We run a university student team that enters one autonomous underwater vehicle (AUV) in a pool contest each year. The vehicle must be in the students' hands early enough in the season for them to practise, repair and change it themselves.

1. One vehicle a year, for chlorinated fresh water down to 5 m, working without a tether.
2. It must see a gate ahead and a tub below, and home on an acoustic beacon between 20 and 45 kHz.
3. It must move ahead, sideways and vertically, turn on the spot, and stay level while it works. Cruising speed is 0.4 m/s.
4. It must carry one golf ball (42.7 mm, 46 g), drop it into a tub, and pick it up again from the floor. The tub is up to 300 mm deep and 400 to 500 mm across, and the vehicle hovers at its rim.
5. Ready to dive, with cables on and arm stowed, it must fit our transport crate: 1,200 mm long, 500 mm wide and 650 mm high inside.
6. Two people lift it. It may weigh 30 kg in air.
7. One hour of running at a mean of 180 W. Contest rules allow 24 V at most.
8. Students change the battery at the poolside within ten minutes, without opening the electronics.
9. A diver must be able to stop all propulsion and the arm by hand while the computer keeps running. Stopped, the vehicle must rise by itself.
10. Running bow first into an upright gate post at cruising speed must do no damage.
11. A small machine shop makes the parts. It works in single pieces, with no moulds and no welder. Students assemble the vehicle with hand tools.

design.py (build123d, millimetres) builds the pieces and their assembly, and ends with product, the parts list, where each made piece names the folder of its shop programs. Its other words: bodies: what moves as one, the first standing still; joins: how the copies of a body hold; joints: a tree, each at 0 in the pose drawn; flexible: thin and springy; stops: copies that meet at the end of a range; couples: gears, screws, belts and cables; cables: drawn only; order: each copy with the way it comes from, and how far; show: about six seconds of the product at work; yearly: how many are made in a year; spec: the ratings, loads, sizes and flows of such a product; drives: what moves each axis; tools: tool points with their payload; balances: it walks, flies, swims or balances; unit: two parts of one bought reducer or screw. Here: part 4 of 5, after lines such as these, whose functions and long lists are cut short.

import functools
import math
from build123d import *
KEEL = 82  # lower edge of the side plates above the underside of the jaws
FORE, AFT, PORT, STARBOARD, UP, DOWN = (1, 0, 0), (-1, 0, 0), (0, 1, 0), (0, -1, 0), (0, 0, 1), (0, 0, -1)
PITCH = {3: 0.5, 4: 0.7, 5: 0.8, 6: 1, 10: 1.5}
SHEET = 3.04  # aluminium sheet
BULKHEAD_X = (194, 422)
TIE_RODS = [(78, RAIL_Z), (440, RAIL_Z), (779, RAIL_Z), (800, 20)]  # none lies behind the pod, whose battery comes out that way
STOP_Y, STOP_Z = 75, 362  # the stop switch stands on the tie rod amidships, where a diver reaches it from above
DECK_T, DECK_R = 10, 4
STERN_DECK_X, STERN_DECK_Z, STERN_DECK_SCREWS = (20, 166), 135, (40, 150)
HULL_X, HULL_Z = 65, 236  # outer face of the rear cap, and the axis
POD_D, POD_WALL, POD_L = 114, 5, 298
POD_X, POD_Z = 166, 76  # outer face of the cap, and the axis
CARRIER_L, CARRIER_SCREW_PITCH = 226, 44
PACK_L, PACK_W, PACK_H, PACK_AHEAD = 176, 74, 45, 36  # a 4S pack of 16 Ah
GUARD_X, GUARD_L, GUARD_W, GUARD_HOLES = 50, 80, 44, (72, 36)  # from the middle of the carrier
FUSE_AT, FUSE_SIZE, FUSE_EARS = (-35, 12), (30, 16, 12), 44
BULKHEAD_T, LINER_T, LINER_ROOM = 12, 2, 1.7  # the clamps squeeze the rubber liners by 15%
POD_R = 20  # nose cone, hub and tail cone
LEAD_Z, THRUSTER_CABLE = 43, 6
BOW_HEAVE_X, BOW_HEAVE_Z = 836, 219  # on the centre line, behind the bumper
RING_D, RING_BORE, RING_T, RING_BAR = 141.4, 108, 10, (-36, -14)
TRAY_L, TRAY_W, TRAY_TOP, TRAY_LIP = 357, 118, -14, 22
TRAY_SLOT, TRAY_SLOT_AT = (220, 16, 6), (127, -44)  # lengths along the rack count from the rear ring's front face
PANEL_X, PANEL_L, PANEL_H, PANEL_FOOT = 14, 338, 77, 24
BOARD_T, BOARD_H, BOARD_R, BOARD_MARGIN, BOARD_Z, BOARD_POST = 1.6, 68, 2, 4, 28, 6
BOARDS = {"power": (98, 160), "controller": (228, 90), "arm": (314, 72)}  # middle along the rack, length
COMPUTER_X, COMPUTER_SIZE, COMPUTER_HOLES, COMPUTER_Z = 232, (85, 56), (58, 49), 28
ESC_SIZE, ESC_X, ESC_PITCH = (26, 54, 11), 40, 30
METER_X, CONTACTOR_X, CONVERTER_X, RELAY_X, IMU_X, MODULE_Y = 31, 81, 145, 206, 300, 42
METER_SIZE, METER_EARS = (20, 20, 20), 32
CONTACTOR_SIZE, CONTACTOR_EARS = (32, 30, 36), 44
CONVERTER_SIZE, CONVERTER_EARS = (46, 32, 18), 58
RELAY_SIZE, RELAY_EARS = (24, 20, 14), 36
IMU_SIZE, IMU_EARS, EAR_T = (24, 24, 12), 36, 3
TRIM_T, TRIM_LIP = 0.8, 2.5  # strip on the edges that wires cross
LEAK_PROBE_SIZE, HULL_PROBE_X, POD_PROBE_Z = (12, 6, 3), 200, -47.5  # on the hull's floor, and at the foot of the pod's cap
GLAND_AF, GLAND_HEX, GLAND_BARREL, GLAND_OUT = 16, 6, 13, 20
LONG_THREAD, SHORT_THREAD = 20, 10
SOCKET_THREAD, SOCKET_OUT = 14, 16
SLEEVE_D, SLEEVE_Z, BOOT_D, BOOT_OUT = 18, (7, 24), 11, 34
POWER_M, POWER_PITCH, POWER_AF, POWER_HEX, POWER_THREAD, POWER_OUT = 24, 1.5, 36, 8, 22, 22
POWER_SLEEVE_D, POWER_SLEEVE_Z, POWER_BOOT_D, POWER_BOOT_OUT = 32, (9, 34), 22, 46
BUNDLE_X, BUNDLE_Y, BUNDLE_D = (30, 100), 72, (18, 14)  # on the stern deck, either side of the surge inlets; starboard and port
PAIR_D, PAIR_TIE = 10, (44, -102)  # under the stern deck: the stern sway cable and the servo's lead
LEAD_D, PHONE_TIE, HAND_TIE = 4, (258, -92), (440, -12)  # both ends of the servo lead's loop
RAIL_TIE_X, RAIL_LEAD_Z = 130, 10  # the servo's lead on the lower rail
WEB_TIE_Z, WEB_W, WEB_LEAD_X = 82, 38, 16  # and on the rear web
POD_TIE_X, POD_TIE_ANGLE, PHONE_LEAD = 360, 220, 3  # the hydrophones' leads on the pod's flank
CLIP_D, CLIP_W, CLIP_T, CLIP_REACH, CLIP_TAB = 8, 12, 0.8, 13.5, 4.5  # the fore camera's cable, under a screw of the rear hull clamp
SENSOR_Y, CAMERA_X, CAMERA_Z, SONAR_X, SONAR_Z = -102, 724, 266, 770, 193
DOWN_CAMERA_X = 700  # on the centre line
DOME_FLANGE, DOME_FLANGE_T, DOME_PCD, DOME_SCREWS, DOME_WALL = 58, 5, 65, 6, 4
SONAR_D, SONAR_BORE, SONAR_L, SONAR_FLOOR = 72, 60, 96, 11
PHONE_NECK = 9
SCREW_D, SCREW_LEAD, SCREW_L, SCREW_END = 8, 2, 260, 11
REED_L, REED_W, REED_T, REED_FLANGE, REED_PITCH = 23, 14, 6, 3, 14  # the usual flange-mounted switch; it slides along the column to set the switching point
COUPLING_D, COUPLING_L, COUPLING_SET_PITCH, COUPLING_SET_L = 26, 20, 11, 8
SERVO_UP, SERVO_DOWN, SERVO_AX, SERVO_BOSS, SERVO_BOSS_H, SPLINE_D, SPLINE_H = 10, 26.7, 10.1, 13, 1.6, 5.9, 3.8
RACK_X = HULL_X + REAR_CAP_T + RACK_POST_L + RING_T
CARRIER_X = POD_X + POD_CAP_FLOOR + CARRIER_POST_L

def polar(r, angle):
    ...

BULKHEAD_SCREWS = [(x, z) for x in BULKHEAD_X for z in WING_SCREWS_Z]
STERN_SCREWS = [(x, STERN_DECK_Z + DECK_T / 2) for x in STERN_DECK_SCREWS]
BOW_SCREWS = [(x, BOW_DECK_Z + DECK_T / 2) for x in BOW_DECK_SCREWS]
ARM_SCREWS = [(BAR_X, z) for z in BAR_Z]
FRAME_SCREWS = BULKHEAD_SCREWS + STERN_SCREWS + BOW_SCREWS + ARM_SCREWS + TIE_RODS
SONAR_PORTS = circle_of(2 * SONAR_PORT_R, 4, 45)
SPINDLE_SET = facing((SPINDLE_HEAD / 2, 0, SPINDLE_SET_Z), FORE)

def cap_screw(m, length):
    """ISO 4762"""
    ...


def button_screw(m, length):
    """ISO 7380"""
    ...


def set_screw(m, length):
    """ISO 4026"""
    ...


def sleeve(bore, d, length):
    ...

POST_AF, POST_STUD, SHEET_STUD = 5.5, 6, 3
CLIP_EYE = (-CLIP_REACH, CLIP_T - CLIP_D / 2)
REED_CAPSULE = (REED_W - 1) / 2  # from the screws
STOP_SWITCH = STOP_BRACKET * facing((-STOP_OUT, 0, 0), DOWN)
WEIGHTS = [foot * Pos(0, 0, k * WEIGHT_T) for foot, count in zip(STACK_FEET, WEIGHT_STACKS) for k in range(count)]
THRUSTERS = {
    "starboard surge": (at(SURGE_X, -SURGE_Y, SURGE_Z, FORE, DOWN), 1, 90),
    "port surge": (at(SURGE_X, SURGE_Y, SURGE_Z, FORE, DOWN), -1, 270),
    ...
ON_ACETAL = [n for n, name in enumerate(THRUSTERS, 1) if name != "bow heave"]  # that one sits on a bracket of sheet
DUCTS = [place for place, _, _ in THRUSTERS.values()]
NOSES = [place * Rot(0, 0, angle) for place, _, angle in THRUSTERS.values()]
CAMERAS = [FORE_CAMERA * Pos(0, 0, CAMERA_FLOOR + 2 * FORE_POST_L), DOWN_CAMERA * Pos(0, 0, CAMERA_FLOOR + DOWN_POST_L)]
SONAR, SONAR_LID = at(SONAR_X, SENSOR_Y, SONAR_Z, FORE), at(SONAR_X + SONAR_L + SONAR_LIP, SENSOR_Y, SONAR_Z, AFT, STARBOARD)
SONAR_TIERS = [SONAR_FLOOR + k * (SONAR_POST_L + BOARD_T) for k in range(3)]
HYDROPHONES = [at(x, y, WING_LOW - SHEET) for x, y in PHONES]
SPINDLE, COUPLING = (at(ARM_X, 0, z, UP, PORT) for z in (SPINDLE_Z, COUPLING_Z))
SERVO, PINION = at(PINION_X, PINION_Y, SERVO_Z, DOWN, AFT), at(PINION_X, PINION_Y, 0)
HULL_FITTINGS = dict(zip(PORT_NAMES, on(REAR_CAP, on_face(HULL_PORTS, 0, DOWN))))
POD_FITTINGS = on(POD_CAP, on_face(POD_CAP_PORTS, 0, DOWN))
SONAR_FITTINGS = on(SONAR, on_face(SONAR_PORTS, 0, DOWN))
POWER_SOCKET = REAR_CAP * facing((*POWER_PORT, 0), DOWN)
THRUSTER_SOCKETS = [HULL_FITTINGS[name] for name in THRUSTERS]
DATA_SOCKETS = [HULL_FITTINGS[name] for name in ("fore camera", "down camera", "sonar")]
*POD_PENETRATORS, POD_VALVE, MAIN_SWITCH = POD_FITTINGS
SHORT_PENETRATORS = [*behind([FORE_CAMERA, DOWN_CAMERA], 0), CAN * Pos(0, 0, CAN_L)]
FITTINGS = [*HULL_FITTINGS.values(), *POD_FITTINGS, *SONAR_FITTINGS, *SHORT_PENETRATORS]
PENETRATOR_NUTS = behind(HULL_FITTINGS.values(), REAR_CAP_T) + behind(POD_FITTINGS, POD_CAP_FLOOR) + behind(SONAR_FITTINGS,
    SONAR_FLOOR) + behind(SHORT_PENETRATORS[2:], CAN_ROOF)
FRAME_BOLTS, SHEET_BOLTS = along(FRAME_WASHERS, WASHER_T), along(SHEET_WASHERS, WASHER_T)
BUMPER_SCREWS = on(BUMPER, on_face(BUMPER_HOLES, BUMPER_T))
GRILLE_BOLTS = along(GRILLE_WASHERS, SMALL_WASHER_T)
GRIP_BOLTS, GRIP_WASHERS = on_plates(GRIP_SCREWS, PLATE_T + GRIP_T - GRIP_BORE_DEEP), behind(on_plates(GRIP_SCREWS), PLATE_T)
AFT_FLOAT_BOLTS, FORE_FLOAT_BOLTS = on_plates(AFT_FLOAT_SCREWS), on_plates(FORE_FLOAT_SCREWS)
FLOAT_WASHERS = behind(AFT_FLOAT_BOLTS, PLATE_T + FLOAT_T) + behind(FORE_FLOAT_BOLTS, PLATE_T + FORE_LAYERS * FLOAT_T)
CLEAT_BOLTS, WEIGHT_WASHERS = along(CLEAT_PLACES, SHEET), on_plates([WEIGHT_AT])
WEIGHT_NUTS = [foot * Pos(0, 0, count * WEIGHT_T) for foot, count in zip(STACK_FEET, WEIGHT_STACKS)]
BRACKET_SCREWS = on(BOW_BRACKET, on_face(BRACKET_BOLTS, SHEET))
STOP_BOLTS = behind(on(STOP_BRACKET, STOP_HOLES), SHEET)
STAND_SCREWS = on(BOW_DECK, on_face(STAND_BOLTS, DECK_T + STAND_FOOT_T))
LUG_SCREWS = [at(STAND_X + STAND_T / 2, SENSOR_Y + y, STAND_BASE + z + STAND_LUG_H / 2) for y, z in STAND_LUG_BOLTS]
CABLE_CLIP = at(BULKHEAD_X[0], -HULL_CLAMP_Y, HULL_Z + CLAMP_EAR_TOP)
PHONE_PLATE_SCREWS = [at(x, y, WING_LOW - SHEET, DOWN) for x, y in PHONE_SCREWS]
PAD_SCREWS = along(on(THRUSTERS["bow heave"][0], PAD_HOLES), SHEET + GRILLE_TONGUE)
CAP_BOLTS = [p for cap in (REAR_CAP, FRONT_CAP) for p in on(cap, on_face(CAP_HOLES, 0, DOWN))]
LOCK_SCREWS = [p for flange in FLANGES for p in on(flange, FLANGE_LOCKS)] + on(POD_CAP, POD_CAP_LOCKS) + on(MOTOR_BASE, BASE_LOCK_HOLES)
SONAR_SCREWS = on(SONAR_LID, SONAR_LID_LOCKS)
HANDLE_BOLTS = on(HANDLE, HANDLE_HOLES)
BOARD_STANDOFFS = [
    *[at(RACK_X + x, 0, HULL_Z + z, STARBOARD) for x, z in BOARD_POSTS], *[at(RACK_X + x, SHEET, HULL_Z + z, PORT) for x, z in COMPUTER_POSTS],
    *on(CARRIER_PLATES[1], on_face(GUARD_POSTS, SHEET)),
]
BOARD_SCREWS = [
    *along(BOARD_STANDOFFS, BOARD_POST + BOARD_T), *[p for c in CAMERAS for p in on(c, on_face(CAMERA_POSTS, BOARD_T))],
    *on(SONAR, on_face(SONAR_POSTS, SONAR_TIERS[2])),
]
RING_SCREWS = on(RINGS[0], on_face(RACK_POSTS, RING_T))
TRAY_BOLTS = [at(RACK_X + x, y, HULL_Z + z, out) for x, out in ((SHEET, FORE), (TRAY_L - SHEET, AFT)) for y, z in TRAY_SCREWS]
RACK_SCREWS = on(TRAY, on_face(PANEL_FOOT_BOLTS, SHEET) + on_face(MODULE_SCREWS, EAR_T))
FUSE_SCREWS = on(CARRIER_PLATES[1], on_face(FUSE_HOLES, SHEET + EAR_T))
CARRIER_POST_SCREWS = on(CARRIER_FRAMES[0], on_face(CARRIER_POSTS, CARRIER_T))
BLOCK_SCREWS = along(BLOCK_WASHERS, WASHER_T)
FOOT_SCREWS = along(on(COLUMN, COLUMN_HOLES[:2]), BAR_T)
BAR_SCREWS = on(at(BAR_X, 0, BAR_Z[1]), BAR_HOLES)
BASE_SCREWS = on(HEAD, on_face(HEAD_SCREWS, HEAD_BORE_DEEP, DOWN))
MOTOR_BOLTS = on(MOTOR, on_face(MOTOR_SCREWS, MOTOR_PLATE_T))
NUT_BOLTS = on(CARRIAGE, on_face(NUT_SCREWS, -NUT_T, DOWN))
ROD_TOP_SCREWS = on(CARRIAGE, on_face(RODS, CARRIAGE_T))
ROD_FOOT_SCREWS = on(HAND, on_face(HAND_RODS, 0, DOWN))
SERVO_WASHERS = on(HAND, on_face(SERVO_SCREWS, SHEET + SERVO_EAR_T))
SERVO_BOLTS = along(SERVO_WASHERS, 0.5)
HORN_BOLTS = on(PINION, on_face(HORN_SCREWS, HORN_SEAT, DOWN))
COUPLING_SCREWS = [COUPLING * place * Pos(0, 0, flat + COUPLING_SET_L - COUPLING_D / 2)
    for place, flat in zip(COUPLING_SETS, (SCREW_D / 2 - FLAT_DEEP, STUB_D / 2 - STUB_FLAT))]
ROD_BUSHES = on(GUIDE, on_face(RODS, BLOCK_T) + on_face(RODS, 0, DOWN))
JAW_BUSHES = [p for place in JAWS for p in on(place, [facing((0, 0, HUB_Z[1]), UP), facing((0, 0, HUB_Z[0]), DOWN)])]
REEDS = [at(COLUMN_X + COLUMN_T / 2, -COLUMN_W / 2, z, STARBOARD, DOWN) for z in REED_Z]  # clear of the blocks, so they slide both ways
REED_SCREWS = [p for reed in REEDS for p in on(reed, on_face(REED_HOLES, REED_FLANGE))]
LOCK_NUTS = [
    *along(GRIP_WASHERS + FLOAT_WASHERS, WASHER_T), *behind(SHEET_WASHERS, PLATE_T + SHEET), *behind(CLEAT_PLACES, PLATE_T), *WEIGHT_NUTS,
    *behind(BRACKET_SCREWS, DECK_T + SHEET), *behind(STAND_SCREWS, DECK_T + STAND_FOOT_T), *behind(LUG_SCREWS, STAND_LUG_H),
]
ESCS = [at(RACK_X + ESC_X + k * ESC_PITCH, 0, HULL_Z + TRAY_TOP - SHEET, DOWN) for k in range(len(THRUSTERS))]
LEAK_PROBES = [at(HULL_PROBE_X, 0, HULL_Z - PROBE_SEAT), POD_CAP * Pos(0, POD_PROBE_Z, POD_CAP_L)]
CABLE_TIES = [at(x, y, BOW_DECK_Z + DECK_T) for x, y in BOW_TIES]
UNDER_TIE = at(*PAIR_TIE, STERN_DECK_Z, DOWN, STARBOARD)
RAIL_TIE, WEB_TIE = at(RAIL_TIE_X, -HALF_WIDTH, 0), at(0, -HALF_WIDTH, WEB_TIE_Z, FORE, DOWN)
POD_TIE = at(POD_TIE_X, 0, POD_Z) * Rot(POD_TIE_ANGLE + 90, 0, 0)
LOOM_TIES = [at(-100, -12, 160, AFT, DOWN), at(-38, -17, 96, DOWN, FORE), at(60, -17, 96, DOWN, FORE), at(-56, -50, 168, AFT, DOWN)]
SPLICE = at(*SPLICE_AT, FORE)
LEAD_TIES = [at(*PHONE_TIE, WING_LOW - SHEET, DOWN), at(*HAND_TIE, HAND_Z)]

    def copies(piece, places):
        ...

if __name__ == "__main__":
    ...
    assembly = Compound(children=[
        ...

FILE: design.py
        *copies(cap_screw(4, 25), BASE_SCREWS),  # Base screw
        *copies(cap_screw(3, 10), MOTOR_BOLTS),  # Motor screw with thread lock
        SPINDLE * SPINDLE_SET * set_screw(4, 5),  # Spindle screw with thread lock-1
        *copies(set_screw(4, COUPLING_SET_L), COUPLING_SCREWS),  # Coupling screw with thread lock
        *copies(cap_screw(3, 10), NUT_BOLTS),  # Lead nut screw with locking patch
        *copies(cap_screw(5, 16), ROD_TOP_SCREWS),  # Carriage screw with thread lock
        *copies(button_screw(5, 12), ROD_FOOT_SCREWS),  # Rod screw with thread lock
        *copies(button_screw(5, 12), STOP_BOLTS),  # Stop screw with thread lock
        *copies(sleeve(3.2, 7, 0.5), SERVO_WASHERS),  # Servo washer
        *copies(button_screw(3, 6), SERVO_BOLTS),  # Servo screw with thread lock
        *copies(cap_screw(3, 12), HORN_BOLTS),  # Horn screw with thread lock
    ])


# ---------------------------------------------------------------- cables

def spot(place, x=0, y=0, z=0):
    """A point of a placed piece, with its height above the plates' lower edge."""
    p = (place * Pos(x, y, z)).position
    return p.X, p.Y, p.Z - KEEL


def heading(place, way=UP):
    return tuple((place * Pos(*way)).position - place.position)


def lifted(point):
    return [round(point[0], 2), round(point[1], 2), round(point[2] + KEEL, 2)]


def cable(d, *points, finish="black rubber", carried=0):
    """Points (x, y, z) or (x, y, z, direction); the last `carried` of them ride on the carriage."""
    way = []
    for k, p in enumerate(points):
        before, after = points[max(k - 1, 0)], points[min(k + 1, len(points) - 1)]
        direction = Vector(p[3]) if len(p) > 3 else Vector(after[:3]) - Vector(before[:3])
        way.append(["carriage" if k >= len(points) - carried else "frame", lifted(p), [round(v, 3) for v in direction.normalized()]])
    return {"d": d, "finish": finish, "through": way}


def stern_loop(name, apex, lane):
    """Out of a plug on the rear cap, round a service loop and forward again in the lane (y, z)."""
    x, y, z = spot(HULL_FITTINGS[name])
    r = math.dist((y, z), lane) / 2
    return [*leaving(name), (apex + r, y, z, AFT), (apex, (y + lane[0]) / 2, (z + lane[1]) / 2, (0, lane[0] - y, lane[1] - z)),
        (apex + r, *lane, FORE)]


def run(lane, *stations):
    return [(x, *lane, FORE) for x in stations]


def into(place, z=0):
    return (*spot(place, z=z), heading(place, DOWN))


def out_of(place, z=0):
    return (*spot(place, z=z), heading(place))


def leaving(name):
    """From the contacts of a plug on the rear cap out into the water."""
    return [out_of(HULL_FITTINGS[name], SOCKET_OUT), out_of(HULL_FITTINGS[name], BOOT_OUT)]


def entering(fitting):
    """From the water to the soldered splice inside a penetrator."""
    return [into(fitting, GLAND_OUT), into(fitting)]


def inward(fitting, length=LONG_THREAD):
    """From a fitting's splice or contacts into the dry room."""
    return [into(fitting), into(fitting, -length)]


def into_thruster(name):
    nose = NOSES[list(THRUSTERS).index(name)]
    return (*spot(nose, POD_R - 4, 0, LEAD_Z), heading(nose, AFT))


def out_of_reed(reed, end):
    """Out of a switch's lower or upper end."""
    return (*spot(reed, -end * REED_L / 2, REED_CAPSULE, REED_T / 2), (0, 0, end))


def into_splice(y, z):
    return [(*spot(SPLICE, y, z, depth), FORE) for depth in (-4, 4)]


def inner_end(name):
    return inward(HULL_FITTINGS[name])


def rack(x, y, z, direction=None):
    """Along the rack, and about the hull's axis."""
    return (RACK_X + x, y, HULL_Z + z, *([direction] if direction else []))


def pod(x, y, z, direction=None):
    """From the middle of the battery's carrier, and about the pod's axis."""
    return (CARRIER_X + CARRIER_L / 2 + x, y, POD_Z + z, *([direction] if direction else []))


def through_tie(tie, y, z, reach=8):
    """Along the X of a tie or clip, at (y, z) in its loop."""
    return [(*spot(tie, x, y, z), heading(tie, FORE)) for x in (-reach, reach)]


def tied(tie, d):
    return through_tie(tie, 0, d / 2)


def plug(board, x, z):
    """Into a plug of a board, at (x, z) from the board's middle."""
    return rack(BOARDS[board][0] + x, -BOARD_POST - BOARD_T - PLUG_H, BOARD_Z + z, PORT)


def reverse(points):
    return [(*p[:3], tuple(-v for v in p[3])) if len(p) > 3 else p for p in reversed(points)]


def lane(side, d, angle):
    """The place (y, z) of a cable of diameter d against the inside of a bundle's ties."""
    bundle = BUNDLE_D[side > 0]
    y, z = polar((bundle - d) / 2, angle)
    return side * (BUNDLE_Y + y), STERN_DECK_Z + DECK_T + bundle / 2 + z


# Lanes through the bundles' ties and the bulkheads' cable holes
LANES = {
    "fore camera": lane(-1, 8, 55), "starboard surge": lane(-1, 6, -23), "starboard heave": lane(-1, 6, -83), "bow sway": lane(-1, 6, -143),
    "switches": lane(-1, 5, 166), "sonar": lane(-1, 5, 121),
    "port surge": lane(1, 6, 20), "port heave": lane(1, 6, -77), "bow heave": lane(1, 6, -174), "down camera": lane(1, 5, 103),
    "stop": (STOP_Y, 312),  # along the hull's shoulder, under the tie rods
}
SERVO_LEAD = (*spot(SERVO, SERVO_AX, 0, 4 - SERVO_DOWN), FORE)
POWER_TAILS = [(-6, 0), (6, 0), (0, 7)]  # where minus, plus and the probe's lead leave the battery's plug, to port and up


def in_lane(name, apex, end, source=None):
    return [*stern_loop(source or name, apex, LANES[name]), *run(LANES[name], BUNDLE_X[0] - 6, end)]


def to_surge(name, apex, s):
    """Leaves the bundle between its two ties, and rises beside the hull to the thruster's nose."""
    x, y, z, _ = end = into_thruster(name)
    return [*in_lane(name, apex, x - 39), (x - 3, s * 85, z - 21, (0.3, s * 0.4, 1)), (x, y - s * 8, z, (0, s, 0)), end]


def to_heave(name, apex):
    x, y, z, _ = end = into_thruster(name)
    return [*in_lane(name, apex, BULKHEAD_X[0] + BULKHEAD_T), (x - 30, y, z, FORE), end]


def power_pole(k, out):
    x, y, z = spot(POWER_SOCKET, z=out)
    return x, y + POWER_TAILS[k][0], z + POWER_TAILS[k][1]


def to_pod(k, *way):
    """Tied to nothing that stands still, so that it follows the pod's cap when the battery is drawn out."""
    start = power_pole(k, POWER_OUT)
    return [(*start, AFT), (*power_pole(k, POWER_BOOT_OUT), AFT), (-36, *start[1:], AFT), *way, *entering(POD_PENETRATORS[k])]


def bound(ties, y, z):
    return [p for tie in ties for p in through_tie(tie, y, z, 3)]


def on_pod(k):
    return through_tie(POD_TIE, (k - 1) * PHONE_LEAD, -(POD_D + PHONE_LEAD) / 2, 6)


# The loops behind the stern keep between the surge jets
WET_CABLES = [
    cable(6, *to_surge("starboard surge", -36, -1)),
    cable(6, *to_surge("port surge", -44, 1)),
    cable(6, *in_lane("bow sway", -74, 560), *tied(CABLE_TIES[0], 6), (712, -96, 108, DOWN), (676, -104, 62, AFT), (646, -130, 72, (0, -1, 0.4)),
        (678, -156, 86, FORE), (760, -143, 87, FORE), into_thruster("bow sway")),
    cable(6, *leaving("stern sway"), (-16, -50, 207, AFT), *bound(LOOM_TIES[3:], 0, -2), (-14, -48, 122, FORE),
        *through_tie(UNDER_TIE, 2, PAIR_D / 2, 4), (42, -140, 110, (0, -0.6, -1)), (70, -155, 80, FORE), into_thruster("stern sway")),
    cable(6, *in_lane("bow heave", -70, 560), *tied(CABLE_TIES[1], 6), *tied(CABLE_TIES[2], 6), (812, 56, 164, (1, -0.2, 0.35)),
        (BOW_HEAVE_X, 24, 176, STARBOARD), into_thruster("bow heave")),
    cable(6, *to_heave("starboard heave", -70)),
    cable(6, *to_heave("port heave", -78)),
    cable(7, *to_pod(0, *bound(LOOM_TIES[:3], 0, -1.5))),
    cable(7, *to_pod(1, (-88, 12, 160, DOWN), (-28, 17, 100, FORE))),
    cable(3, *to_pod(2, *bound(LOOM_TIES[:3], 0, 3.5), (104, -6, 58), (130, 0, 44, FORE))),
    cable(8, *leaving("fore camera"), (-14, -16, 306), (-70, -48, 296), (-100, -70, 240, DOWN), (-62, -76, 176),
        *run(LANES["fore camera"], 6, BUNDLE_X[1] + 2), (145, -96, 203, (0.4, -0.45, 1)), *through_tie(CABLE_CLIP, *CLIP_EYE, CLIP_W / 2), (270, -100, 272),
        (350, -88, 284, FORE), (430, -94, 281), (620, -100, 272), (680, SENSOR_Y, CAMERA_Z, FORE), *entering(SHORT_PENETRATORS[0]),
        finish="#cfe9e4 plastic"),
    cable(5, *in_lane("down camera", -68, 520), (600, 56, 178), (655, 24, 200, (1, -0.6, 0.1)), (DOWN_CAMERA_X, 0, 176, DOWN),
        *entering(SHORT_PENETRATORS[1])),
    cable(5, *in_lane("sonar", -78, 540), (640, -84, 188), (720, *spot(SONAR_FITTINGS[0])[1:], FORE), *entering(SONAR_FITTINGS[0])),
    cable(5, *leaving("lift"), (8, 24, 312, UP), (60, 6, 354), (97, 0, 371), (166, 0, 394, FORE), (233, 0, 388), (330, 0, 368, FORE), (439, 0, 436),
        (540, 0, 487, FORE), *entering(SHORT_PENETRATORS[2])),
    cable(4, *in_lane("stop", -34, 436), *reverse(inward(STOP_SWITCH))),
    cable(5, *in_lane("switches", -62, 560, "hand"), *into_splice(-2.5, 0)),
    # The switches' leads leave by their outer ends, away from the carriage's way
    cable(3, out_of_reed(REEDS[0], 1), (624, -30, 304, (1, -0.6, 0)), (638, -42, 284, DOWN), (642, -62, 212), *into_splice(2.5, 2)),
    cable(3, out_of_reed(REEDS[1], -1), (612, -37, 21, STARBOARD), (612, -52, 38, UP), (620, -62, 140), *into_splice(2.5, -2)),
    # Between its last two ties the servo's lead lies in a bow, which is long enough for the whole stroke
    cable(4, *leaving("hand"), (-8, -44, 258), *bound(LOOM_TIES[3:], 0, 3), (-16, -54, 120, FORE), *through_tie(UNDER_TIE, -3, PAIR_D / 2, 4),
        (24, -160, 120), *through_tie(WEB_TIE, LEAD_D / 2, WEB_LEAD_X, 4), (24, -186, 36), (56, -186, 9),
        *through_tie(RAIL_TIE, LEAD_D / 2, RAIL_LEAD_Z), (164, -172, -4), (192, -122, -19), (222, -86, 4), *tied(LEAD_TIES[0], 4), (294, -88, 12),
        (312, -56, 6), (310, 0, 6, PORT), (334, 68, 4), (372, 73, -2), (396, 20, -12), *tied(LEAD_TIES[1], 4), (466, 1, -5, (0, 1, 1)),
        (449, 14, 7, AFT), (429, -5, 4, (-0.3, -1, 0)), (427, -24, 4, STARBOARD), SERVO_LEAD, carried=7),
    *[
        cable(PHONE_LEAD, out_of(phone, PHONE_NECK), (spot(phone)[0] + 26, -88 - 4 * k, 52, (1, 0.5, 0)), *on_pod(k),
            *run((-66 - 3 * k, 38), BULKHEAD_X[1] - BULKHEAD_T, BULKHEAD_X[1] + BULKHEAD_T), (560, -100 - 4 * k, 80), (640, -108 - 4 * k, 100),
            (676, -108 - 4 * k, 146, UP), (712, *spot(port)[1:], FORE), *entering(port))
        for k, (phone, port) in enumerate(zip(HYDROPHONES, SONAR_FITTINGS[1:]))
    ],
]

# Plugs of the boards (x, z from a board's middle)
PLUG_H = 8
BRANCH_X = [-60 + 20 * k for k in range(len(THRUSTERS))]
BRANCH_Z, PLUS_INLET, MINUS_INLET = -24, (-46, 20), (-64, 20)
PULSE_X = [-33 + 6 * k for k in range(len(THRUSTERS))]
PULSE_Z = -26
CONTROLLER_PLUGS = {"supply": (-30, 27), "stop": (-17, 27), "coil": (-4, 27), "serial": (11, 27), "inertial": (26, 27), "depth": (15, -27),
    "leak": (29, -27), "arm": (39, 0), "current": (-40.5, 15), "pod leak": (-40.5, -14)}
ARM_PLUGS = {"supply": (-21, 27), "lift": (4, 28), "upper reed": (22, 28), "lower reed": (23, -28), "servo": (11, -28), "link": (-31, 0)}
SAMPLER_PLUG = (0, -17.5)
# Spare lengths of loose cores, so that the down camera and the lift motor are connected while their housings are open
SLACK_D, SLACK_R = 2, 19
CAMERA_SLACK, MOTOR_SLACK = [16.5, 14.5, 14.5], [16.5, 16.5, 19, 21.5, 24, 26.5]  # depth under the penetrator's seat at each quarter turn
DOWN_CAMERA_PLUG, MOTOR_PLUG = (9, 7), (-17, 0, -28)
ESC_Z = TRAY_TOP - SHEET - ESC_SIZE[2] / 2
ESC_ORDER = ["port heave", "bow heave", "port surge", "bow sway", "starboard surge", "stern sway", "starboard heave"]
RED, WIRE = "red rubber", "grey plastic"


def to_board(start, lane, board, at_plug, d=3):
    """From the rear cap through the rear ring, along the boards and into a plug."""
    end = plug(board, *at_plug)
    return cable(d, *start, rack(-RING_T, *lane, FORE), rack(end[0] - RACK_X - 24, lane[0] - 8, lane[1], FORE), end, finish=WIRE)


def power_inside(k):
    return [(*power_pole(k, 0), FORE), (*power_pole(k, -POWER_THREAD), FORE)]


def over_sonar_board(start, side, notch_x, end):
    """Through a notch in the acoustic board's rim and over into a plug on its open face, which fingers reach from the can's mouth."""
    rim, top = (notch_x, side * (SONAR_BORE / 2 - 4)), SONAR_TIERS[2] + PLUG_H
    return [*start, (*spot(SONAR, *rim, SONAR_TIERS[2] - 4), FORE), (*spot(SONAR, *rim, top), FORE),
        spot(SONAR, (rim[0] + end[0]) / 2, (rim[1] + end[1]) / 2, top + math.dist(rim, end) / 2), (*spot(SONAR, *end, top), AFT)]


def coiled(fitting, depths):
    """From a short penetrator sideways into a loose coil about its axis."""
    turns = [fitting * Rot(0, 0, 45 + 90 * k) * Pos(SLACK_R, 0, -depth) for k, depth in enumerate(depths)]
    return [*inward(fitting, SHORT_THREAD), (*spot(fitting, SLACK_R / 3, 0, -depths[0]), heading(fitting, FORE)),
        *[(*spot(place), heading(place, PORT)) for place in turns]]


def over_panel(start, board, at_plug, d=3, finish=WIRE):
    """From the port side of the rack over the panel's grommet into a plug, low enough to pass the flange's bore."""
    x, _, z, _ = end = plug(board, *at_plug)
    x, z, top = x - RACK_X, z - HULL_Z, TRAY_TOP + PANEL_H + TRIM_T + d / 2
    return cable(d, start, rack(x - 36, 20, top - 3, (0.4, -1, 0.3)), rack(x - 30, 0, top, STARBOARD), rack(x - 15, -32, z + 3, FORE), end,
        finish=finish)


def jumper(a, b, d=3, finish=WIRE):
    return cable(d, *reverse([a]), ((a[0] + b[0]) / 2, a[1] - 14, (a[2] + b[2]) / 2, (b[0] - a[0], 0, b[2] - a[2])), b, finish=finish)


CONTACTOR_TOP, CONVERTER_TOP, RELAY_TOP = (TRAY_TOP + size[2] for size in (CONTACTOR_SIZE, CONVERTER_SIZE, RELAY_SIZE))
PACK_END, GUARD_END, GUARD_LEADS_Z = PACK_AHEAD - CARRIER_L / 2, GUARD_X - 28, 41
POD_INLETS = [inward(fitting) for fitting in POD_FITTINGS]
COMPUTER_REAR = COMPUTER_X - COMPUTER_SIZE[0] / 2
DRY_CABLES = [
    *[
        cable(6, *inner_end(name), rack(-RING_T, 24 - 8 * k, -42, FORE), rack(8, 24 - 8 * k, -42, FORE),
            rack(ESC_X + k * ESC_PITCH - 26, 24 - 4 * k, -46, FORE), rack(ESC_X + k * ESC_PITCH - 6, 46, -36, (0.5, 0.2, 1)),
            rack(ESC_X + k * ESC_PITCH, ESC_SIZE[1] / 2, ESC_Z, STARBOARD))
        for k, name in enumerate(ESC_ORDER)
    ],
    *[
        cable(5, rack(ESC_X + k * ESC_PITCH, -ESC_SIZE[1] / 2, ESC_Z, STARBOARD), rack(ESC_X + k * ESC_PITCH, TRAY_SLOT_AT[1] + 1, TRAY_TOP - 1, UP),
            plug("power", x, BRANCH_Z), finish=RED)
        for k, x in enumerate(BRANCH_X)
    ],
    *[
        cable(2, rack(ESC_X + k * ESC_PITCH + 8, -ESC_SIZE[1] / 2, ESC_Z, STARBOARD),
            rack(ESC_X + k * ESC_PITCH + 8, TRAY_SLOT_AT[1] - 3, TRAY_TOP - 1, UP), rack(ESC_X + k * ESC_PITCH + 22, -50, 0, (1, 0.2, 0)),
            plug("controller", x, PULSE_Z), finish="white plastic")
        for k, x in enumerate(PULSE_X)
    ],
    cable(7, *power_inside(1), rack(-RING_T, 28, -4, (1, 0.7, 0)), rack(METER_X - METER_SIZE[0] / 2, MODULE_Y, 0, FORE), finish=RED),
    cable(7, rack(METER_X + METER_SIZE[0] / 2, MODULE_Y, 0, FORE), rack(CONTACTOR_X - CONTACTOR_SIZE[0] / 2, MODULE_Y, 0, FORE), finish=RED),
    cable(7, rack(CONTACTOR_X - CONTACTOR_SIZE[0] / 2, MODULE_Y - 6, 14, AFT), rack(30, 28, 30), rack(4, -8, 40, STARBOARD),
        rack(26, -40, 42, FORE), plug("power", *PLUS_INLET), finish=RED),
    cable(7, *power_inside(0), rack(-RING_T, -26, 0, (1, -0.7, 0.6)), rack(18, -42, 30), plug("power", *MINUS_INLET)),
    to_board(power_inside(2), (-24, 6), "controller", CONTROLLER_PLUGS["pod leak"], 2),
    over_panel(rack(METER_X, MODULE_Y - 6, TRAY_TOP + METER_SIZE[2], UP), "controller", CONTROLLER_PLUGS["current"], 2),
    cable(3, rack(CONTACTOR_X + CONTACTOR_SIZE[0] / 2, MODULE_Y, 0, FORE), rack(CONVERTER_X - CONVERTER_SIZE[0] / 2, MODULE_Y, -2, FORE), finish=RED),
    cable(3, *power_inside(0), rack(-RING_T, 0, -6, (1, 0.3, 0.2)), rack(40, 16, 0, FORE), rack(100, 22, -2),
        rack(CONVERTER_X - CONVERTER_SIZE[0] / 2, MODULE_Y - 8, -2, FORE)),
    cable(3, rack(CONVERTER_X + 14, MODULE_Y, CONVERTER_TOP, UP), rack(COMPUTER_REAR + 2, 18, 14, FORE), finish=RED),
    over_panel(rack(CONVERTER_X, MODULE_Y, CONVERTER_TOP, UP), "controller", CONTROLLER_PLUGS["supply"], finish=RED),
    cable(3, rack(CONVERTER_X + CONVERTER_SIZE[0] / 2, MODULE_Y, -4, FORE), rack(RELAY_X - RELAY_SIZE[0] / 2, MODULE_Y, -4, FORE), finish=RED),
    over_panel(rack(RELAY_X + 6, MODULE_Y, RELAY_TOP, UP), "arm", ARM_PLUGS["supply"], finish=RED),
    over_panel(rack(CONTACTOR_X + 8, MODULE_Y, CONTACTOR_TOP, UP), "controller", CONTROLLER_PLUGS["coil"], 2),
    cable(2, rack(CONTACTOR_X + 8, MODULE_Y + 8, CONTACTOR_TOP, UP), rack(CONVERTER_X, MODULE_Y + 8, 26, FORE),
        rack(RELAY_X - 6, MODULE_Y + 4, RELAY_TOP, DOWN), finish=WIRE),
    over_panel(rack(COMPUTER_X - 22, SHEET + BOARD_POST + BOARD_T, 46, PORT), "controller", CONTROLLER_PLUGS["serial"], 2),
    over_panel(rack(IMU_X, MODULE_Y, TRAY_TOP + IMU_SIZE[2], UP), "controller", CONTROLLER_PLUGS["inertial"], 2),
    jumper(plug("controller", *CONTROLLER_PLUGS["arm"]), plug("arm", *ARM_PLUGS["link"]), 2),
    to_board(inner_end("stop"), (-14, 34), "controller", CONTROLLER_PLUGS["stop"], 2),
    cable(4, *inner_end("lift"), rack(-RING_T, 4, 48, (1, -0.8, 0)), rack(20, -22, 50, FORE),
        rack(BOARDS["arm"][0] - 20, -34, 44, FORE), plug("arm", *ARM_PLUGS["lift"]), finish=WIRE),
    to_board(inner_end("hand"), (-34, 32), "arm", ARM_PLUGS["upper reed"], 2),
    to_board(inner_end("hand"), (-38, 22), "arm", ARM_PLUGS["lower reed"], 2),
    to_board(inner_end("hand"), (-36, 17), "arm", ARM_PLUGS["servo"]),
    to_board(inner_end("depth"), (-28, 8), "controller", CONTROLLER_PLUGS["depth"], 2),
    # The hull's probe stays behind when the rack is drawn, so its lead has slack
    cable(2, (*spot(LEAK_PROBES[0], LEAK_PROBE_SIZE[0] / 2, 0, LEAK_PROBE_SIZE[2] / 2), FORE), rack(150, -8, -72, FORE), rack(250, -24, -60, FORE),
        rack(270, -36, -46, UP), rack(240, -44, -36, AFT), rack(222, TRAY_SLOT_AT[1] - 2, TRAY_TOP, UP), rack(240, -42, 2, FORE),
        plug("controller", *CONTROLLER_PLUGS["leak"]), finish=WIRE),
    *[
        cable(4, *inner_end(name), rack(-RING_T, y, z, FORE), rack(20, y + 4, z, FORE), rack(COMPUTER_REAR - 30, 20, z, FORE),
            rack(COMPUTER_REAR + 1, 18, z, FORE), finish=WIRE)
        for name, y, z in (("fore camera", 10, 42), ("down camera", 20, 30), ("sonar", 6, 36))
    ],
    # In the pod: the pack's two leads and its balance lead to the guard, and from there minus to its penetrator, plus through the main fuse
    *[
        cable(d, pod(PACK_END, y, z, AFT), pod(PACK_END - 22, y, 15, UP), pod(PACK_END - 3, y, 34, FORE), pod(-24, y, 34, FORE),
            pod(GUARD_END - 14, y, GUARD_LEADS_Z, FORE), pod(GUARD_END, y, GUARD_LEADS_Z, FORE), finish=finish)
        for d, y, z, finish in ((7, 0, -4, RED), (7, -7, -4, "black rubber"))
    ],
    cable(3, pod(PACK_END, 7, 2, AFT), pod(PACK_END - 18, 6, 20, UP), pod(-64, 2, 42, FORE), pod(0, 4, 46, FORE),
        pod(GUARD_END, 6, GUARD_LEADS_Z, FORE), finish=WIRE),
    cable(7, *POD_INLETS[0], pod(-112, -14, 34, FORE), pod(-24, -14, 34, FORE), pod(GUARD_END - 14, -14, GUARD_LEADS_Z, FORE),
        pod(GUARD_END, -14, GUARD_LEADS_Z, FORE)),
    cable(7, *POD_INLETS[1], pod(-112, 14, 34, FORE), pod(-64, FUSE_AT[1], 38, FORE), pod(FUSE_AT[0] - FUSE_SIZE[0] / 2, FUSE_AT[1], 38, FORE),
        finish=RED),
    cable(7, pod(FUSE_AT[0] + FUSE_SIZE[0] / 2, FUSE_AT[1], 38, FORE), pod(GUARD_END - 14, FUSE_AT[1], GUARD_LEADS_Z, FORE),
        pod(GUARD_END, FUSE_AT[1], GUARD_LEADS_Z, FORE), finish=RED),
    cable(2, *POD_INLETS[4], pod(-110, 16, -6, FORE), pod(-88, 10, 22, UP), pod(-70, -2, 40, (1, -0.4, 0)), pod(-10, -4, 46, FORE),
        pod(GUARD_END, -3, GUARD_LEADS_Z, FORE), finish=WIRE),
    cable(2, *POD_INLETS[2], pod(-128, 0, -32, FORE), pod(-118, 0, -41, DOWN), (*spot(LEAK_PROBES[1], z=LEAK_PROBE_SIZE[2]), AFT), finish=WIRE),
    cable(4, *inward(SHORT_PENETRATORS[0], SHORT_THREAD), out_of(CAMERAS[0]), finish=WIRE),
    cable(SLACK_D, *coiled(SHORT_PENETRATORS[1] * Rot(0, 0, 45), CAMERA_SLACK), out_of(CAMERAS[1] * Pos(*DOWN_CAMERA_PLUG)), finish=WIRE),
    *[cable(2, *over_sonar_board(inward(port), math.copysign(1, y), math.copysign(2.5, x), (x, y)), finish=WIRE)
        for port, (x, y) in zip(SONAR_FITTINGS, SONAR_PORTS)],
    cable(2, *over_sonar_board([(*spot(SONAR, 0, -8, SONAR_TIERS[1] + 3), DOWN)], -1, 0, SAMPLER_PLUG), finish=WIRE),
    # In the motor can: the motor's two cores and the encoder's four, round the encoder's cap
    *[cable(SLACK_D, *coiled(inlet, MOTOR_SLACK), (*spot(inlet, *MOTOR_PLUG), heading(inlet, (1, -1, 0))), finish=WIRE)
        for inlet in [SHORT_PENETRATORS[2] * Rot(0, 0, a) * Pos(SLACK_D / 2, 0) for a in (0, 180)]],
]


# ---------------------------------------------------------------- the product

def named(piece, numbers):
    return [f"{piece}-{n}" for n in numbers]


def first(piece, count, start=1):
    return named(piece, range(start, start + count))


def made(name, material, finish):
    return {name: {"folder": name.lower().replace(" ", "_"), "material": material, "finish": finish}}


def unit(what, material, finish, grams, threads=()):
    return {"bought": what, "material": material, "finish": finish, "grams": grams, **({"threads": list(threads)} if threads else {})}


def stainless(what):
    return {"bought": what, "material": "stainless steel 316", "finish": "stainless steel"}


def seal_ring(bore, cord):
    return {"bought": f"ORING {bore:g}x{cord:g}", "material": "rubber NBR", "finish": "black rubber"}


def thread(male, m, start, end, pitch=None):
    return {"male": male, "d": m, "pitch": pitch or PITCH[m], "from": list(start), "to": list(end)}


def threads_at(places, m, depth):
    return [thread(False, m, p.position, (p * Pos(0, 0, -depth)).position) for p in places]


def post(length, stud=POST_STUD):
    ends = [thread(True, 3, (0, 0, 0), (0, 0, -stud)), thread(False, 3, (0, 0, length), (0, 0, max(length - POST_STUD - 1, 1)))]
    return unit(f"brass board pillar M3, male and female, {length} + {stud} long", "brass", "brass", round(0.2 * length + 0.2, 1), ends)


def fitting(what, finish, grams, length=LONG_THREAD):
    return unit(what, "aluminium 6061-T6", finish, grams, [thread(True, 10, (0, 0, 0), (0, 0, -length))])


def socket(what):
    ends = [thread(True, 10, (0, 0, 0), (0, 0, -LONG_THREAD)), thread(True, SOCKET_THREAD, (0, 0, GLAND_HEX), (0, 0, SOCKET_OUT), 1)]
    return unit(f"underwater bulkhead connector M10, {what}", "aluminium 6061-T6", BLACK_ANODISED, 13, ends)


def cable_plug(what):
    sleeve_thread = thread(False, SOCKET_THREAD, (0, 0, SLEEVE_Z[0]), (0, 0, SOCKET_OUT), 1)
    return unit(f"moulded underwater cable plug with locking sleeve, {what}", "acetal (POM) and polyurethane", BLACK, 7, [sleeve_thread])


def strip(what, grams):
    return {**unit(what, "PA6", BLACK, grams), "flexible": True}


def put(names, way=None, travel=None, **more):
    names = [names] if isinstance(names, str) else list(names)
    return {"put": names, **({"from": [round(v, 4) for v in way], "travel": travel} if way else {}), **more}


def drive_in(piece, places, travel, numbers=None):
    """Steps that bring copies in along their own axes, one step for each direction."""
    ways = {}
    for n in numbers or range(1, len(places) + 1):
        ways.setdefault(tuple(round(v, 4) + 0 for v in heading(places[n - 1])), []).append(f"{piece}-{n}")
    return [put(names, way, travel) for way, names in ways.items()]


def side_of(places, s):
    return [n + 1 for n, p in enumerate(places) if p.position.Y * s > 0]


def nuts_on(screws, numbers=None):
    """The lock nuts of these screws."""
    chosen = [screws[n - 1] for n in numbers] if numbers else screws
    local = [[(s.inverse() * place).position for s in chosen] for place in LOCK_NUTS]
    return drive_in("Lock nut", LOCK_NUTS, 12, [n + 1 for n,
        ps in enumerate(local) if any(math.hypot(p.X, p.Y) < 0.01 and -50 < p.Z < 2 for p in ps)])


def rings_of(fittings):
    return drive_in("Penetrator O-ring", FITTINGS, 10, [FITTINGS.index(f) + 1 for f in fittings])


def group(name, *steps):
    return {"group": name, "steps": list(steps)}


def propeller_of(n):
    hands = [hand for _, hand, _ in THRUSTERS.values()]
    return f"{'Right' if hands[n - 1] > 0 else 'Left'} propeller-{hands[:n].count(hands[n - 1])}"


def heave(angle):
    return {name: round(-hand * angle * heading(place)[2]) for name, (place, hand, _) in THRUSTERS.items() if "heave" in name}


def turning_parts(n):
    return [f"Thruster rotor-{n}", f"Thruster collar-{n}", propeller_of(n)]


def thruster(n):
    fixed = [f"Thruster {part}-{n}" for part in ("duct", "base", "nose", "stator")] + first("Thruster bush", 2, 2 * n - 1)
    return put(fixed + turning_parts(n), heading(DUCTS[n - 1], AFT), 70)


def screwed_on(screw, washer, places, numbers, travel):
    """Screws, each with a washer under its head."""
    return [*drive_in(washer, places, 10, numbers), *drive_in(screw, places, travel, numbers)]


def with_grille(n):
    return group(f"thruster {n}", thruster(n), put(f"Thruster grille-{n}", heading(DUCTS[n - 1], DOWN), 50))


def grilled_on(n):
    """A thruster with its grille, on to a deck or bulkhead."""
    k = 4 * ON_ACETAL.index(n)
    return [put(f"@thruster {n}", heading(DUCTS[n - 1], AFT), 40),
        *screwed_on("Grille screw with locking patch", "Grille washer", GRILLE_BOLTS, range(k + 1, k + 5), 24)]


def frame_screws(points, s):
    numbers = [n for n in side_of(FRAME_BOLTS, s) if FRAME_SCREWS[(n - 1) % len(FRAME_SCREWS)] in points]
    return screwed_on("Frame screw with locking patch", "Frame washer", FRAME_BOLTS, numbers, 30)

def plate_steps(n, s, name):
    """A side plate with all that it carries."""
    inward, outward = (0, -s, 0), (0, s, 0)
    return [
        put(f"{name} side plate-1"),
        put(f"Side shelf-{n}", inward, 30),
        *screwed_on("Shelf screw", "Shelf washer", SHEET_BOLTS, side_of(SHEET_BOLTS, s), 30), *nuts_on(SHEET_BOLTS, side_of(SHEET_BOLTS, s)),
        put(first("Grip", 2, 2 * n - 1), outward, 30),
        *drive_in("Grip screw", GRIP_BOLTS, 40, side_of(GRIP_BOLTS, s)), put(named("Grip washer", side_of(GRIP_WASHERS, s)), inward, 16),
        *nuts_on(GRIP_BOLTS, side_of(GRIP_BOLTS, s)),
        put([f"Aft float-{n}", f"Fore float-{n}"], inward, 45),
        put(f"Fore float-{n + 2}", inward, 45),
        *drive_in("Aft float screw", AFT_FLOAT_BOLTS, 56, side_of(AFT_FLOAT_BOLTS, s)),
        *drive_in("Fore float screw", FORE_FLOAT_BOLTS, 86, side_of(FORE_FLOAT_BOLTS, s)),
        put(named("Float washer", side_of(FLOAT_WASHERS, s)), inward, 16), *nuts_on(FLOAT_WASHERS, side_of(FLOAT_WASHERS, s)),
        put(first("Rail cleat", 2, 2 * n - 1), outward, 10), put(first("Cleat screw", 2, 2 * n - 1), outward, 26),
        *nuts_on(CLEAT_BOLTS, side_of(CLEAT_BOLTS, s)),
        put(f"Weight washer-{n}", outward, 10), put(f"{name} weight screw-1", outward, 120),
        *[put(f"Trim weight-{k}", inward, 110) for k in side_of(WEIGHTS, s)], *nuts_on([WEIGHT_NUTS[n - 1]]),
    ]


def camera_steps(n, name, way, posts):
    return group(
        f"{name} camera", put(f"{name.capitalize()} camera body-1"), *rings_of([SHORT_PENETRATORS[n - 1]]),
        *drive_in("Short penetrator", SHORT_PENETRATORS, 20, [n]),
        *[put(tier, way, 80) for tier in posts], put(f"Camera-{n}", way, 60), put(first("Board screw", 2, 19 + 2 * n), way, 30),
        put(f"Dome O-ring-{n}", way, 60), put(f"{name.capitalize()} dome-1", way, 70),
        put(f"Cushion O-ring-{n}", in_place="opened"), put(f"Dome ring-{n}", way, 80),
        put(first("Dome screw", DOME_SCREWS, DOME_SCREWS * (n - 1) + 1), way, 20),
    )


def connectors(half):
    return [*first(f"Thruster {half}", len(THRUSTER_SOCKETS)), *first(f"Data {half}", len(DATA_SOCKETS)), f"Lift {half}-1", f"Hand {half}-1",
        f"Stop {half}-1", f"Power {half}-1"]


HULL_NUTS, POD_NUTS = len(HULL_FITTINGS), len(POD_FITTINGS)
STERN_TIES = [*first("Starboard bundle tie", 2), *first("Port bundle tie", 2), "Pair tie-1"]
PLATE_TIES = ["Rail tie-1", "Web tie-1", "Rail band-1"]
ORDER = [
    group(
        "rack", put("Rack tray-1"), put("Rack panel-1", UP, 30), put(["Tray grommet-1", "Panel grommet-1"], in_place="wound"),
        put(["Current sensor-1", "Contactor-1", "Converter-1", "Arm relay-1", "Inertial unit-1"], UP, 40),
        *drive_in("Rack screw with thread lock", RACK_SCREWS, 12),
        put(first("Speed controller", len(ESCS)), DOWN, 30),
        *drive_in("Board standoff", BOARD_STANDOFFS, 12, range(1, 17)),
        put(["Power board-1", "Controller board-1", "Arm board-1"], STARBOARD, 60), put("Vision computer-1", UP, 80),
        *drive_in("Board screw", BOARD_SCREWS, 10, range(1, 17)),
        put("Rack ring-2", FORE, 20), *drive_in("Tray screw", TRAY_BOLTS, 16, (3, 4)),
    ),
    group(
        "rear cap", put("Rear cap-1"), *rings_of(HULL_FITTINGS.values()), put("Power O-ring-1", AFT, 10),
        put([*connectors("socket"), "Vent valve-1", "Depth sensor-1"], AFT, 30),
        put([*first("Penetrator nut", HULL_NUTS), "Power nut-1"], FORE, 20), put(first("Long standoff", 4), FORE, 20),
        put("Rack ring-1", FORE, 20), *drive_in("Ring screw", RING_SCREWS, 20), put("@rack", FORE, 30),
        *drive_in("Tray screw", TRAY_BOLTS, 16, (1, 2)),
    ),
    *[group(f"flange {n}", put(f"Hull flange-{n}"), put(first("Hull O-ring", 2, 2 * n - 1), in_place="opened"), put(f"Cap O-ring-{n}", way, 10))
        for n, way in ((1, AFT), (2, FORE))],
    group(
        "hull", put("Hull tube-1"), put("Leak probe-1", path=[[0, 0, 20], [-HULL_PROBE_X, 0, 0]]),
        put("@flange 1", AFT, 40), put("@flange 2", FORE, 40), *drive_in("Locking screw", LOCK_SCREWS, 14, range(1, 9)),
        put("Front cap-1", FORE, 20), put("@rear cap", AFT, 450), *drive_in("Cap screw", CAP_BOLTS, 16),
        put(first("Hull liner", 2), in_place="wound"),
    ),
    group(
        "pod cap", put("Pod cap-1"), *rings_of(POD_FITTINGS), put([*first("Penetrator", 3), "Vent valve-2", "Main switch-1"], AFT, 30),
        put("Pod handle-1", AFT, 50), *drive_in("Handle screw", HANDLE_BOLTS, 56), put("Leak probe-2", FORE, 20),
        put(first("Penetrator nut", POD_NUTS, HULL_NUTS + 1), FORE, 30),
        put(first("Long standoff", 3, 5), FORE, 40), put("Carrier frame-1", FORE, 20), *drive_in("Carrier post screw", CARRIER_POST_SCREWS, 16),
        put("Carrier plate-1", DOWN, 30), put("Carrier frame-2", UP, 30), put(first("Carrier screw with locking patch", 4), DOWN, 14),
        put("Battery pad-1", UP, 70),
        put("Carrier plate-2", UP, 30), put(first("Carrier screw with locking patch", 4, 5), UP, 14), put("Carrier grommet-1", in_place="wound"),
        put(first("Board standoff", 4, 17), UP, 12), put("Battery guard-1", UP, 20), put(first("Board screw", 4, 17), UP, 10),
        put("Main fuse-1", UP, 20), *drive_in("Fuse screw", FUSE_SCREWS, 10),
        put("Battery-1", PORT, 90), put(first("Battery strap", 2), in_place="tied"),
        put(first("Pod O-ring", 2), in_place="opened"),
    ),
    group("pod", put("Pod tube-1"), put("Pod nose-1", FORE, 30), put("@pod cap", AFT, 290), *drive_in("Locking screw", LOCK_SCREWS, 14, range(9, 12)),
        put(first("Pod liner", 2), in_place="wound")),
    camera_steps(1, "fore", FORE, [first("Long standoff", 2, 8), first("Long standoff", 2, 10)]),
    camera_steps(2, "down", DOWN, [first("Camera standoff", 2)]),
    group("sonar lid", put("Sonar lid-1"), put("Sonar O-ring-1", in_place="opened")),
    group(
        "sonar", put("Sonar can-1"), *rings_of(SONAR_FITTINGS), put(first("Penetrator", 4, 4), AFT, 30),
        put(first("Penetrator nut", 4, HULL_NUTS + POD_NUTS + 1), FORE, 100),
        put(first("Sonar standoff", 2), FORE, 100), put("Sampler-1", FORE, 80),
        put(first("Sonar standoff", 2, 3), FORE, 80), put("Acoustic board-1", FORE, 60), put(first("Board screw", 2, 25), FORE, 60),
        put("@sonar lid", FORE, 30),
        *drive_in("Sonar screw", SONAR_SCREWS, 16),
    ),
    *[with_grille(n) for n in range(1, len(THRUSTERS) + 1)],
    group("bow heave", put("Bow bracket-1"), put("@thruster 5", heading(DUCTS[4], AFT), 40),
        *drive_in("Thruster screw with locking patch", PAD_SCREWS, 18)),
    group(
        "bow", put("Bow deck-1"), put("@bow heave", UP, 40), *drive_in("Bracket screw", BRACKET_SCREWS, 26), *nuts_on(BRACKET_SCREWS),
        put("Sensor stand-1", UP, 30), put(first("Stand screw", 2), UP, 30), *nuts_on(STAND_SCREWS),
        *grilled_on(3), put("@down camera", DOWN, 40), put(first("Deck screw with locking patch", 2), UP, 20),
        put("@sonar", FORE, 130), put("@fore camera", FORE, 100), put(first("Stand screw", 2, 3), UP, 30), *nuts_on(LUG_SCREWS),
    ),
    group("stern", put("Stern deck-1"), *grilled_on(4), *grilled_on(1), *grilled_on(2)),
    group("front bulkhead", put("Bulkhead-2"), *grilled_on(6), *grilled_on(7)),
    group("spindle", put("Spindle-1"), put(["Bearing outer ring-1", "Bearing inner ring-1"], DOWN, 30)),
    group(
        "lift motor", put(["Lift gearbox-1", "Lift motor-1", "Lift shaft-1"]), put("Motor plate-1", DOWN, 30),
        *drive_in("Motor screw with thread lock", MOTOR_BOLTS, 14),
        put("@spindle", DOWN, 30), put("Spindle screw with thread lock-1", PORT, 10),
    ),
    group("motor can", put("Motor can-1"), *rings_of(SHORT_PENETRATORS[2:]), put("Short penetrator-3", UP, 20),
        put(f"Penetrator nut-{len(PENETRATOR_NUTS)}", DOWN, 150)),
    group(
        "lift drive", put("Motor base-1"), put("Dowel-1", UP, 10), put("Can O-ring-1", in_place="opened"),
        put("@lift motor", UP, 60), put("Shaft seal-1", DOWN, 20), put("@motor can", UP, 150),
        *drive_in("Locking screw", LOCK_SCREWS, 14, range(12, 15)),
        put("Thrust washer-1", DOWN, 20), put("Coupling-1", DOWN, 20), put("Coupling screw with thread lock-2", PORT, 14),
        put("Head block-1", DOWN, 40), *drive_in("Base screw", BASE_SCREWS, 30),
    ),
    group("guide", put("Guide block-1"), *drive_in("Rod bush", ROD_BUSHES, 14)),
    group("driven", put("Driven jaw-1"), *drive_in("Jaw bush", JAW_BUSHES, 10, (1, 2))),
    group("idler", put("Idler jaw-1"), *drive_in("Jaw bush", JAW_BUSHES, 10, (3, 4))),
    group("wrist", put("Gripper plate-1"), put(["Servo case-1", "Servo output-1", "Servo horn-1"], UP, 30), put(first("Servo washer", 4), UP, 30),
        *drive_in("Servo screw with thread lock", SERVO_BOLTS, 10), put("Servo pinion-1", DOWN, 30),
        *drive_in("Horn screw with thread lock", HORN_BOLTS, 16)),
    group(
        "carriage", put("Carriage-1"), put("Magnet-1", UP, 10), put(["Lead screw-1", "Lead nut-1"], DOWN, 50),
        *drive_in("Lead nut screw with locking patch", NUT_BOLTS, 14),
        put(first("Guide rod", 2), DOWN, 20), *drive_in("Carriage screw with thread lock", ROD_TOP_SCREWS, 26),
    ),
    group(
        "arm", put("Column-1"), put(first("Reed slot nut", 4), UP, 270), put(first("Reed switch", 2), STARBOARD, 20),
        *drive_in("Reed screw with thread lock", REED_SCREWS, 12),
        put(first("Slot nut", 2), UP, 100), put(first("Arm bar", 2), FORE, 20), *drive_in("Bar screw", BAR_SCREWS, 26),
        put("@lift drive", AFT, 40), put(first("Block washer", 2), FORE, 10), *drive_in("Block screw", BLOCK_SCREWS, 36),
        put("@carriage", DOWN, 300), put("Coupling screw with thread lock-1", PORT, 40),
        put("@guide", DOWN, 70), *drive_in("Column screw", FOOT_SCREWS, 50),
        put("@wrist", DOWN, 40), *drive_in("Rod screw with thread lock", ROD_FOOT_SCREWS, 16),
        put("@driven", DOWN, 70), put("Jaw pin-1", DOWN, 40), put("Jaw lock nut-1", UP, 14),
        put("@idler", DOWN, 70), put("Jaw pin-2", DOWN, 40), put("Jaw lock nut-2", UP, 14),
    ),
    group("stop switch", put("Stop bracket-1"), put("Stop switch-1", UP, 30), put("Stop nut-1", DOWN, 30)),
    group("hydrophones", put("Hydrophone plate-1"), put(first("Hydrophone", 3), DOWN, 20), put(first("Hydrophone nut", 3), UP, 14)),
    group("port plate", *plate_steps(2, 1, "Port")),
    group("starboard plate", *plate_steps(1, -1, "Starboard")),
    put("@port plate"),
    put("Bulkhead-1", STARBOARD, 60), put("@front bulkhead", STARBOARD, 60), *frame_screws(BULKHEAD_SCREWS, 1),
    put("@stern", STARBOARD, 60), *frame_screws(STERN_SCREWS, 1),
    put("@bow", STARBOARD, 60), *frame_screws(BOW_SCREWS, 1),
    put("@hull", UP, 220), put(first("Hull clamp", 2), UP, 110), put("Cable clip-1", UP, 20), put(first("Clamp screw", 4), UP, 36),
    put("@pod", DOWN, 140), put(first("Pod clamp", 2), DOWN, 80), put(first("Clamp screw", 4, 5), DOWN, 36),
    put("@arm", STARBOARD, 400), *frame_screws(ARM_SCREWS, 1),
    *[step for n, rod in enumerate(TIE_RODS, 1) for step in (put(f"Tie rod-{n}", STARBOARD, 60), *frame_screws([rod], 1))],
    put("@hydrophones", DOWN, 30), *drive_in("Hydrophone plate screw", PHONE_PLATE_SCREWS, 20),
    put("@starboard plate", STARBOARD, 140), *frame_screws(FRAME_SCREWS, -1),
    put("Bow bumper-1", FORE, 20), *drive_in("Bumper screw with locking patch", BUMPER_SCREWS, 30),
    put("@stop switch", FORE, 20), *drive_in("Stop screw with thread lock", STOP_BOLTS, 50),  # from ahead of the bracket's foot
    put(connectors("plug"), AFT, 30), put("Switch splice-1", in_place="poured"),
    put([*STERN_TIES, *first("Cable tie", len(CABLE_TIES)), *first("Lead tie", 2), *first("Loom tie", len(LOOM_TIES)), *PLATE_TIES, "Pod tie-1"],
        in_place="tied"),
]

ACETAL, ALLOY, SHEET_ALLOY, STEEL = "acetal (POM)", "aluminium 6061-T6", "aluminium 5052-H32", "stainless steel 316"
BLACK, BLUE, ANODISED, BLACK_ANODISED = "black plastic", "#1463e6 plastic", "anodised aluminium", "#1d2026 anodised aluminium"
BLUE_ANODISED = "#1f6ce8 anodised aluminium"
THRUSTER = "ducted underwater thruster T200, flooded brushless motor 16 V 390 W, 3600 rpm, 50 N"
LIFT_MOTOR = "planetary gear motor 36 mm, 12 V, 420 rpm, 0.2 N m, encoder"
LEAD_SCREW = f"lead screw Tr8 x 2, {SCREW_L} long, with a flat on its end and a flanged nut"
SERVO_UNIT = "waterproof hobby servo, standard, metal gears, potentiometer, 6 V, 2 N m"
GLAND = "potted cable penetrator M10"
CODINGS = {"Thruster": "key A, 3 poles 30 A", "Data": "key B, 4 poles 2 A for USB", "Lift": "key C, 6 poles 3 A", "Hand": "key D, 8 poles 3 A",
    "Stop": "key E, 2 poles 1 A"}
POWER_CODING = "keyed, 2 poles 100 A and 2 signal poles"
TIE = "cable tie 3.6 x 140, nylon, 180 N"
GROMMET = "clip-on nylon grommet strip for 3 mm sheet"
PROP_SPEED = 3600 * 6

product = {
    "name": "Autonomous underwater vehicle (AUV) with a golf ball gripper",
    "yearly": 1,
    "balances": True,  # it swims; on land its side plates lie on two trestles, since the jaws reach below them
    "pieces": {
        **made("Starboard side plate", "HDPE", BLUE), **made("Port side plate", "HDPE", BLUE),
        **made("Bulkhead", ACETAL, BLACK), **made("Hull clamp", ACETAL, BLACK), **made("Pod clamp", ACETAL, BLACK),
        **made("Bow deck", ACETAL, BLACK), **made("Stern deck", ACETAL, BLACK), **made("Grip", ACETAL, BLACK),
        **made("Tie rod", ALLOY, ANODISED), **made("Arm bar", ALLOY, ANODISED),
        **made("Side shelf", SHEET_ALLOY, "#5a9cf0 anodised aluminium"), **made("Bow bumper", ALLOY, BLACK_ANODISED),
        **made("Bow bracket", SHEET_ALLOY, BLACK_ANODISED), **made("Stop bracket", SHEET_ALLOY, BLACK_ANODISED),
        **made("Aft float", "foam", "white foam"), **made("Fore float", "foam", "white foam"),  # rigid closed-cell PVC foam
        **made("Trim weight", STEEL, "stainless steel"), **made("Rail cleat", SHEET_ALLOY, ANODISED),
        **made("Hull tube", "acrylic", "clear"),
        **made("Hull flange", ALLOY, BLACK_ANODISED), **made("Rear cap", ALLOY, BLACK_ANODISED), **made("Front cap", ALLOY, BLACK_ANODISED),
        **made("Rack ring", ACETAL, BLACK), **made("Rack tray", SHEET_ALLOY, "aluminium"), **made("Rack panel", SHEET_ALLOY, "aluminium"),
        **made("Power board", "FR4", "green"), **made("Controller board", "FR4", "green"), **made("Arm board", "FR4", "green"),
        **made("Acoustic board", "FR4", "green"),
        **made("Pod tube", ALLOY, BLACK_ANODISED), **made("Pod cap", ALLOY, BLACK_ANODISED), **made("Pod nose", ALLOY, ANODISED),
        **made("Pod handle", ACETAL, BLACK), **made("Carrier frame", ACETAL, BLACK), **made("Carrier plate", SHEET_ALLOY, "aluminium"),
        **made("Sensor stand", "PA12", BLACK), **made("Thruster grille", "PA12", BLACK), **made("Dome ring", ALLOY, ANODISED),
        **made("Fore camera body", ALLOY, "#6b7480 anodised aluminium"), **made("Down camera body", ALLOY, ANODISED),
        **made("Sonar can", ACETAL, BLACK), **made("Sonar lid", ACETAL, BLACK), **made("Hydrophone plate", SHEET_ALLOY, BLACK_ANODISED),
        **made("Column", "aluminium 6063-T6", "#4a5058 anodised aluminium"),
        **made("Guide block", ALLOY, BLACK_ANODISED), **made("Head block", ALLOY, BLACK_ANODISED), **made("Carriage", ALLOY, BLACK_ANODISED),
        **made("Motor base", ALLOY, BLACK_ANODISED), **made("Motor plate", ALLOY, "aluminium"), **made("Motor can", ACETAL, "white plastic"),
        **made("Spindle", STEEL, "stainless steel"), **made("Coupling", STEEL, "stainless steel"), **made("Guide rod", STEEL, "stainless steel"),
